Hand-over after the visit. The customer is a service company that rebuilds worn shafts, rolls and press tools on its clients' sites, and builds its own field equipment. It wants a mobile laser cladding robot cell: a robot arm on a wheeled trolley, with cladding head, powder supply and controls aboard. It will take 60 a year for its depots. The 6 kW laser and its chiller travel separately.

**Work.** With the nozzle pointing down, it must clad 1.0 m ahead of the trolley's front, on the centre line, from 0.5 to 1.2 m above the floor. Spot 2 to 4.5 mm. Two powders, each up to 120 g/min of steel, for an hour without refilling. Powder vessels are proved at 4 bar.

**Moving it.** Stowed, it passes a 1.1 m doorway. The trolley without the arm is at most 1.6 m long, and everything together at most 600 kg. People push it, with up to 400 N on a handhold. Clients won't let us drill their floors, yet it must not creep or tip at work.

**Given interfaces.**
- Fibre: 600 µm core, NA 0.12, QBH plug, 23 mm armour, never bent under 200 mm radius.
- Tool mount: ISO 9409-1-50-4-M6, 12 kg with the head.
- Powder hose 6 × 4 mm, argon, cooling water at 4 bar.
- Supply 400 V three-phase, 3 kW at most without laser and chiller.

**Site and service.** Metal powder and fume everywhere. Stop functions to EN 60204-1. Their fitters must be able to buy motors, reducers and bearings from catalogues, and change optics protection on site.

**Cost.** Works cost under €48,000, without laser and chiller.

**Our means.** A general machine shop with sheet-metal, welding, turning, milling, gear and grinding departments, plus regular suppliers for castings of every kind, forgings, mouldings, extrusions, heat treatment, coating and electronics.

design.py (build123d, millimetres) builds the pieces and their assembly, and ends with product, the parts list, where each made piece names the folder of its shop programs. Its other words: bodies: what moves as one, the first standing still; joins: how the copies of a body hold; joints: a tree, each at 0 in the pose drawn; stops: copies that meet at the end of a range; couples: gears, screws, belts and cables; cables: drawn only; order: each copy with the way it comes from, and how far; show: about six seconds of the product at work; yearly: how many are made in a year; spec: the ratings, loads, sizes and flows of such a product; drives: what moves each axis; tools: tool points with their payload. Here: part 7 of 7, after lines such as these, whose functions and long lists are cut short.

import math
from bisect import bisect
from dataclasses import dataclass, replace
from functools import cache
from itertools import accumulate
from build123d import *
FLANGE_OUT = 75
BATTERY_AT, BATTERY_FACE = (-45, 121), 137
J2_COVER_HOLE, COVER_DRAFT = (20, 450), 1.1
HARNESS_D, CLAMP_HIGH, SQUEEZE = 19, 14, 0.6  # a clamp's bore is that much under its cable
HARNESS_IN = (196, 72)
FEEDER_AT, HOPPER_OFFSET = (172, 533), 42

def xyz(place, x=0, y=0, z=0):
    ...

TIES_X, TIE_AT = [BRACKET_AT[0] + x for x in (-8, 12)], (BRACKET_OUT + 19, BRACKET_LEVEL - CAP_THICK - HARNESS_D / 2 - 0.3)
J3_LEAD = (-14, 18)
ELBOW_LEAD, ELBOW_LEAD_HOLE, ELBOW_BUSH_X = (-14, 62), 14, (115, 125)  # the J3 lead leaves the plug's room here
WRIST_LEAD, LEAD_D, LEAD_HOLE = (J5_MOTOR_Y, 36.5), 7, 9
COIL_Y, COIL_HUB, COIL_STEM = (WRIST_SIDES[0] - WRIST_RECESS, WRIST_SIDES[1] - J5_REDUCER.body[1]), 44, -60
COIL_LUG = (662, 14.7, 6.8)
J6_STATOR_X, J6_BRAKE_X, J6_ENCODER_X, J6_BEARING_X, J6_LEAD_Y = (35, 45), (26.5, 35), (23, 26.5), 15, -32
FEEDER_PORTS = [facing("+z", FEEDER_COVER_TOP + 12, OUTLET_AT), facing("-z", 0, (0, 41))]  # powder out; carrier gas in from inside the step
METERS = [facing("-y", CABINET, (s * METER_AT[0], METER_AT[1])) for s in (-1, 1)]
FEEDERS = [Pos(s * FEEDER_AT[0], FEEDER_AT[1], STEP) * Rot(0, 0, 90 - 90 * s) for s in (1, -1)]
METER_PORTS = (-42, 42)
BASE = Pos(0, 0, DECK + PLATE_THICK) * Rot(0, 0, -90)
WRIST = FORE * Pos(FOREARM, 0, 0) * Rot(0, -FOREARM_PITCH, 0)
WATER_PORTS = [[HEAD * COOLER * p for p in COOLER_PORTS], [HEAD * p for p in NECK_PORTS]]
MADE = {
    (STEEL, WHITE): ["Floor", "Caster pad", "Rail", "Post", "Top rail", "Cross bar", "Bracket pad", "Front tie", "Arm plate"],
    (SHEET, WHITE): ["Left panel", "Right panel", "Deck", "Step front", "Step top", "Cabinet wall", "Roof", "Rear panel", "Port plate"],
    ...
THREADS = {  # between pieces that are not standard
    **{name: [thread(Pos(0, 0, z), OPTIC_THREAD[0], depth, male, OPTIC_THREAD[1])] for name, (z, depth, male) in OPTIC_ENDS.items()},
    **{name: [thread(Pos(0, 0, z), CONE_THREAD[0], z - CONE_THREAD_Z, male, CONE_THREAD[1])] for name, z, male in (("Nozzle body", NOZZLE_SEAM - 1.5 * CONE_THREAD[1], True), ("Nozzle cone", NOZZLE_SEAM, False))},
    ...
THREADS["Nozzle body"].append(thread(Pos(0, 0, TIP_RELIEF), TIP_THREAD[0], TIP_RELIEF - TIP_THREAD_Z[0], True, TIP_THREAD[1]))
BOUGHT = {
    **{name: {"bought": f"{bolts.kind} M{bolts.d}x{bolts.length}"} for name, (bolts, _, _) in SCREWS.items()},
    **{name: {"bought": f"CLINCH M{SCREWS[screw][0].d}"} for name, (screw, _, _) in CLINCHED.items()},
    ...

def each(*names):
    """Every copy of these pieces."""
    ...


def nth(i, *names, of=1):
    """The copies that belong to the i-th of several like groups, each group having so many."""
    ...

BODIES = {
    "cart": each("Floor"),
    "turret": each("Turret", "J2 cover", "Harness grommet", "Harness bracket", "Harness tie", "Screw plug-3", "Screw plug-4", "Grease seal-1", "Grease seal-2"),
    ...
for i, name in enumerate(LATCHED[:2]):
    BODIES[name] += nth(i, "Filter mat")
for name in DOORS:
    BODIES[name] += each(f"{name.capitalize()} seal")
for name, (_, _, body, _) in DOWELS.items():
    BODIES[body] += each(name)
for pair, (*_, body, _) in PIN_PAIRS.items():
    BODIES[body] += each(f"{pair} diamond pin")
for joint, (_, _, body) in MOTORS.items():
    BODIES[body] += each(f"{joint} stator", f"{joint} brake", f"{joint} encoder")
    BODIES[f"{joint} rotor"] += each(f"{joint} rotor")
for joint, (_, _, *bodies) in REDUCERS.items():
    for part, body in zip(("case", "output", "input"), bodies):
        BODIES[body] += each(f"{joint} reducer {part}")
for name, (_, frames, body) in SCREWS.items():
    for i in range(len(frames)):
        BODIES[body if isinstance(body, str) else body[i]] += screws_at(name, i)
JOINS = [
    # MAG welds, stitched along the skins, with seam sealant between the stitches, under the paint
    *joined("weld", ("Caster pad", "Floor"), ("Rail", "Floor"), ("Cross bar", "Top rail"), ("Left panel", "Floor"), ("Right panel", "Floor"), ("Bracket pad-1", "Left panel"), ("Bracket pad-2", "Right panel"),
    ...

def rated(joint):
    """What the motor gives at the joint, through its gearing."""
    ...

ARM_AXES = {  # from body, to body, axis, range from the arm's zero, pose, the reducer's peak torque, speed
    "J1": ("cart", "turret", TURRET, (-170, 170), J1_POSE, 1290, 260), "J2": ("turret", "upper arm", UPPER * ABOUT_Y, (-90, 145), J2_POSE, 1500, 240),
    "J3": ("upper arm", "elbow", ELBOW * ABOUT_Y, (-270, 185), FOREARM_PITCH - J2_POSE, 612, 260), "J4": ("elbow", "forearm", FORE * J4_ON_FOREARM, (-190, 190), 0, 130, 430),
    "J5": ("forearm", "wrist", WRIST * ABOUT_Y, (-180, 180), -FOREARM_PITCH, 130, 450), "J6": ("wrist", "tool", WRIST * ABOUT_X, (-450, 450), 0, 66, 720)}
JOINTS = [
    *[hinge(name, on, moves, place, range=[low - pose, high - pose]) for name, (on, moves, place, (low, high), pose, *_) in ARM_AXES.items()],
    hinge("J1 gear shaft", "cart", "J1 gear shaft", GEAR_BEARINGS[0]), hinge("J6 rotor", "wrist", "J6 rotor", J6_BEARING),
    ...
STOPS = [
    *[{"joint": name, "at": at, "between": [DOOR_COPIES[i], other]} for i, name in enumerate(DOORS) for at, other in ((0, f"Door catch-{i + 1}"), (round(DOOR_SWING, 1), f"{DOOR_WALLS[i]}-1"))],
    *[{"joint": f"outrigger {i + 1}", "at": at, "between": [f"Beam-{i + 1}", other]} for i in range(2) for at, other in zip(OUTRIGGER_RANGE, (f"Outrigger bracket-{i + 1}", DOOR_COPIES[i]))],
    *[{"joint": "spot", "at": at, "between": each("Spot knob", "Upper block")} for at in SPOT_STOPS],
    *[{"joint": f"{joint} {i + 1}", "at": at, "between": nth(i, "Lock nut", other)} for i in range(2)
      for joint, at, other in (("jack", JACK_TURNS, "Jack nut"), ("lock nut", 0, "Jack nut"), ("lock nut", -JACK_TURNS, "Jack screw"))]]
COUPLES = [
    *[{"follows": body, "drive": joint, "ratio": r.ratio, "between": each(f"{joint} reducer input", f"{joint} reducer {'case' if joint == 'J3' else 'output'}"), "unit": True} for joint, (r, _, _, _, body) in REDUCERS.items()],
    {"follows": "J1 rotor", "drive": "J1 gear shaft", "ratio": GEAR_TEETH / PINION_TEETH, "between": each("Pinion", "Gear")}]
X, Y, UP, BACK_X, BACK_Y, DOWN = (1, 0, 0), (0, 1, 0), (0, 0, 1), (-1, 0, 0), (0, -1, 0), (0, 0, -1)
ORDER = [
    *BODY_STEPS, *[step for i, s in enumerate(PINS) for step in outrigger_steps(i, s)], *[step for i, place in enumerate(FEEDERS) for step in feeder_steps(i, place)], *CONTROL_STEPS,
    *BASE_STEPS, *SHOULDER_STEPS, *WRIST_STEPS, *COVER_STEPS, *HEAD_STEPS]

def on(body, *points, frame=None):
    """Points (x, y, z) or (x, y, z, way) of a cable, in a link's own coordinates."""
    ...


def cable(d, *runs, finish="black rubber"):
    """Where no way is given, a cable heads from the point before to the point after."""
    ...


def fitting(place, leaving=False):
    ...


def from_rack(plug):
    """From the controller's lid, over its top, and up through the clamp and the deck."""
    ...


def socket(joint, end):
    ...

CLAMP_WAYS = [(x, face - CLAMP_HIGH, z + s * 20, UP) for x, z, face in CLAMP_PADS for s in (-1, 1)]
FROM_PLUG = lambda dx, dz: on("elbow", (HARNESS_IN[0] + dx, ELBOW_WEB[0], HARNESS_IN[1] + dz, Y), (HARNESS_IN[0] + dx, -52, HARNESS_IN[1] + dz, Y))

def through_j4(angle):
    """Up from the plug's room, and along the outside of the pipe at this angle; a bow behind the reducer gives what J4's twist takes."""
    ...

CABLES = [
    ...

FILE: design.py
    *[cable(6, on("cart", (0, METER_PORTS[1], -16, DOWN), frame=METERS[1 - i]), on("cart", (s * 300, 700, 1200), (s * 270, 700, 1000), (s * 260, 655, 962, BACK_Y), (s * 240, FEEDER_AT[1] + s * 50, 925)),
            fitting(FEEDERS[i] * FEEDER_PORTS[1]), finish="clear") for i, s in enumerate((1, -1))],
    # the arm
    cable(12, from_rack("J1"), on("cart", (4, 40, 32), (24, 34, 46), frame=BASE), socket("J1", -1)),
    cable(3, on("cart", (BATTERY_AT[0], 70, BATTERY_AT[1], BACK_Y), (10, 40, 140), frame=BASE), socket("J1", 1)),
    cable(12, from_rack("J2"), on("cart", (-4, 17, 150, UP), frame=BASE), on("turret", (6, 16, 350, UP), (14, 55, 392, Y)), socket("J2", -1)),
    # the harness has loops of 515 at the shoulder and 530 over the J3 hub: it flexes on 3.5 diameters or more, and the elbow can take it round either edge of the upper arm
    cable(HARNESS_D, from_rack("harness"), on("cart", (-3, -6, 150, UP), frame=BASE),
          on("turret", (-4, -6, 366, UP), (-70, *J2_COVER_HOLE, BACK_X), (-132, -45, 425), (-75, -138, 345), *[(x, *TIE_AT, X) for x in TIES_X], (110, -184, 343), (166, -207, 432, UP)),
          on("upper arm", (30, -210, 84), *CLAMP_WAYS, (-70, -230, 622), (-4, -268, 674)),
          on("elbow", (74, -240, 28), (100, -146, -8), (HARNESS_IN[0] - 18, -90, HARNESS_IN[1] - 34, X))),
    cable(LEAD_D, FROM_PLUG(0, -5), on("elbow", (165, *ELBOW_LEAD, BACK_X), (105, *ELBOW_LEAD, BACK_X), (52, *J3_LEAD, BACK_X), (28, 8, 18, Y), (27, 80, 18, Y)), socket("J3", 1)),
    cable(LEAD_D, FROM_PLUG(5, 3), on("elbow", (195, 60, 88, Y), (202, 135, 110, Y)), socket("J4", -1)),
    cable(LEAD_D, FROM_PLUG(-2, 5), through_j4(-110), on("forearm", (330, -38, -16), (375, -52, -24), (435, -47.5, -32, X)), socket("J5", -1)),
    cable(LEAD_D, FROM_PLUG(-6, 0), through_j4(-140), on("forearm", (328, -42, -4), (380, -62, 20), (450, -68, 34, X), (545, *WRIST_LEAD, X), (592, *WRIST_LEAD, X), (624, -84, 24),
                                                         (COIL_LUG[0] - COIL_LUG[2], sum(COIL_Y) / 2, COIL_LUG[1], X))),
    # from the coil's hub to the J6 encoder, brake and stator
    *[cable(3, on("wrist", (0, COIL_STEM, z, Y), (0, -44, z, Y), (12, y, z, X), (x, y, z, X))) for x, y, z in ((J6_ENCODER_X[0], -29.6, -1.6), (J6_BRAKE_X[0], -30.8, 1.9), (J6_STATOR_X[0], -34, 0))]]

product = {
    "name": "Mobile laser cladding robot cell",
    "yearly": 60,
    "pieces": {
        **{name: {"folder": name.lower().replace(" ", "_"), "material": material, "finish": finish, **({"threads": THREADS[name]} if name in THREADS else {})}
           for (material, finish), names in MADE.items() for name in names},
        **BOUGHT},
    "bodies": BODIES,
    "joins": JOINS,
    "joints": JOINTS,
    "stops": STOPS,
    "couples": COUPLES,
    "drives": [
        *[{"joint": name, "by": each(f"{name} stator", f"{name} rotor"), "rated": rated(name), "peak": peak, "speed": speed, "brake": True} for name, (*_, peak, speed) in ARM_AXES.items()],
        *[{"joint": f"disc {i + 1}", "by": nth(i, "Gearmotor", "Gearmotor shaft"), "rated": 8, "peak": 24, "speed": 60} for i in range(2)]],
    "tools": [{"on": "Tool flange-1", "at": xyz(WRIST, FLANGE_OUT), "payload_kg": 12}],
    "cables": CABLES,
    "order": ORDER,
    "show": [
        {"move": {"J1": 30, "J2": 38, "J3": -8, "J5": -30, "disc 1": 60, "disc 2": 60}, "seconds": 1.5},
        {"move": {"J1": -5, "J4": 20, "J6": -25, "disc 1": 150, "disc 2": 150}, "seconds": 1.5, "steady": True},
        {"move": {"J1": 30, "J2": 44, "J3": -20, "J4": -20, "J5": -24, "J6": 25, "disc 1": 240, "disc 2": 240}, "seconds": 1.5, "steady": True},
        {"move": {"J1": 0, "J2": 0, "J3": 0, "J4": 0, "J5": 0, "J6": 0, "disc 1": 330, "disc 2": 330}, "seconds": 1.5}],
    "spec": {
        "grams": 500000,  # an estimate: 145 kg of arm, and the cart with all that it carries
        "volts": 400, "watts": 3000,
        "loads": [
            *[{"on": f"Jack foot-{i + 1}", "newtons": 2000, "way": [0, 0, 1]} for i in range(2)],
            {"on": "Handle-1", "newtons": 400, "way": [0, -1, 0]}, {"in": "Hopper-1", "bar": 4}],
        "flows": [{"of": "water", "bar": 4, "bore": 3, "in": xyz(first, z=3), "out": xyz(second, z=3)} for first, second in WATER_PORTS]}}
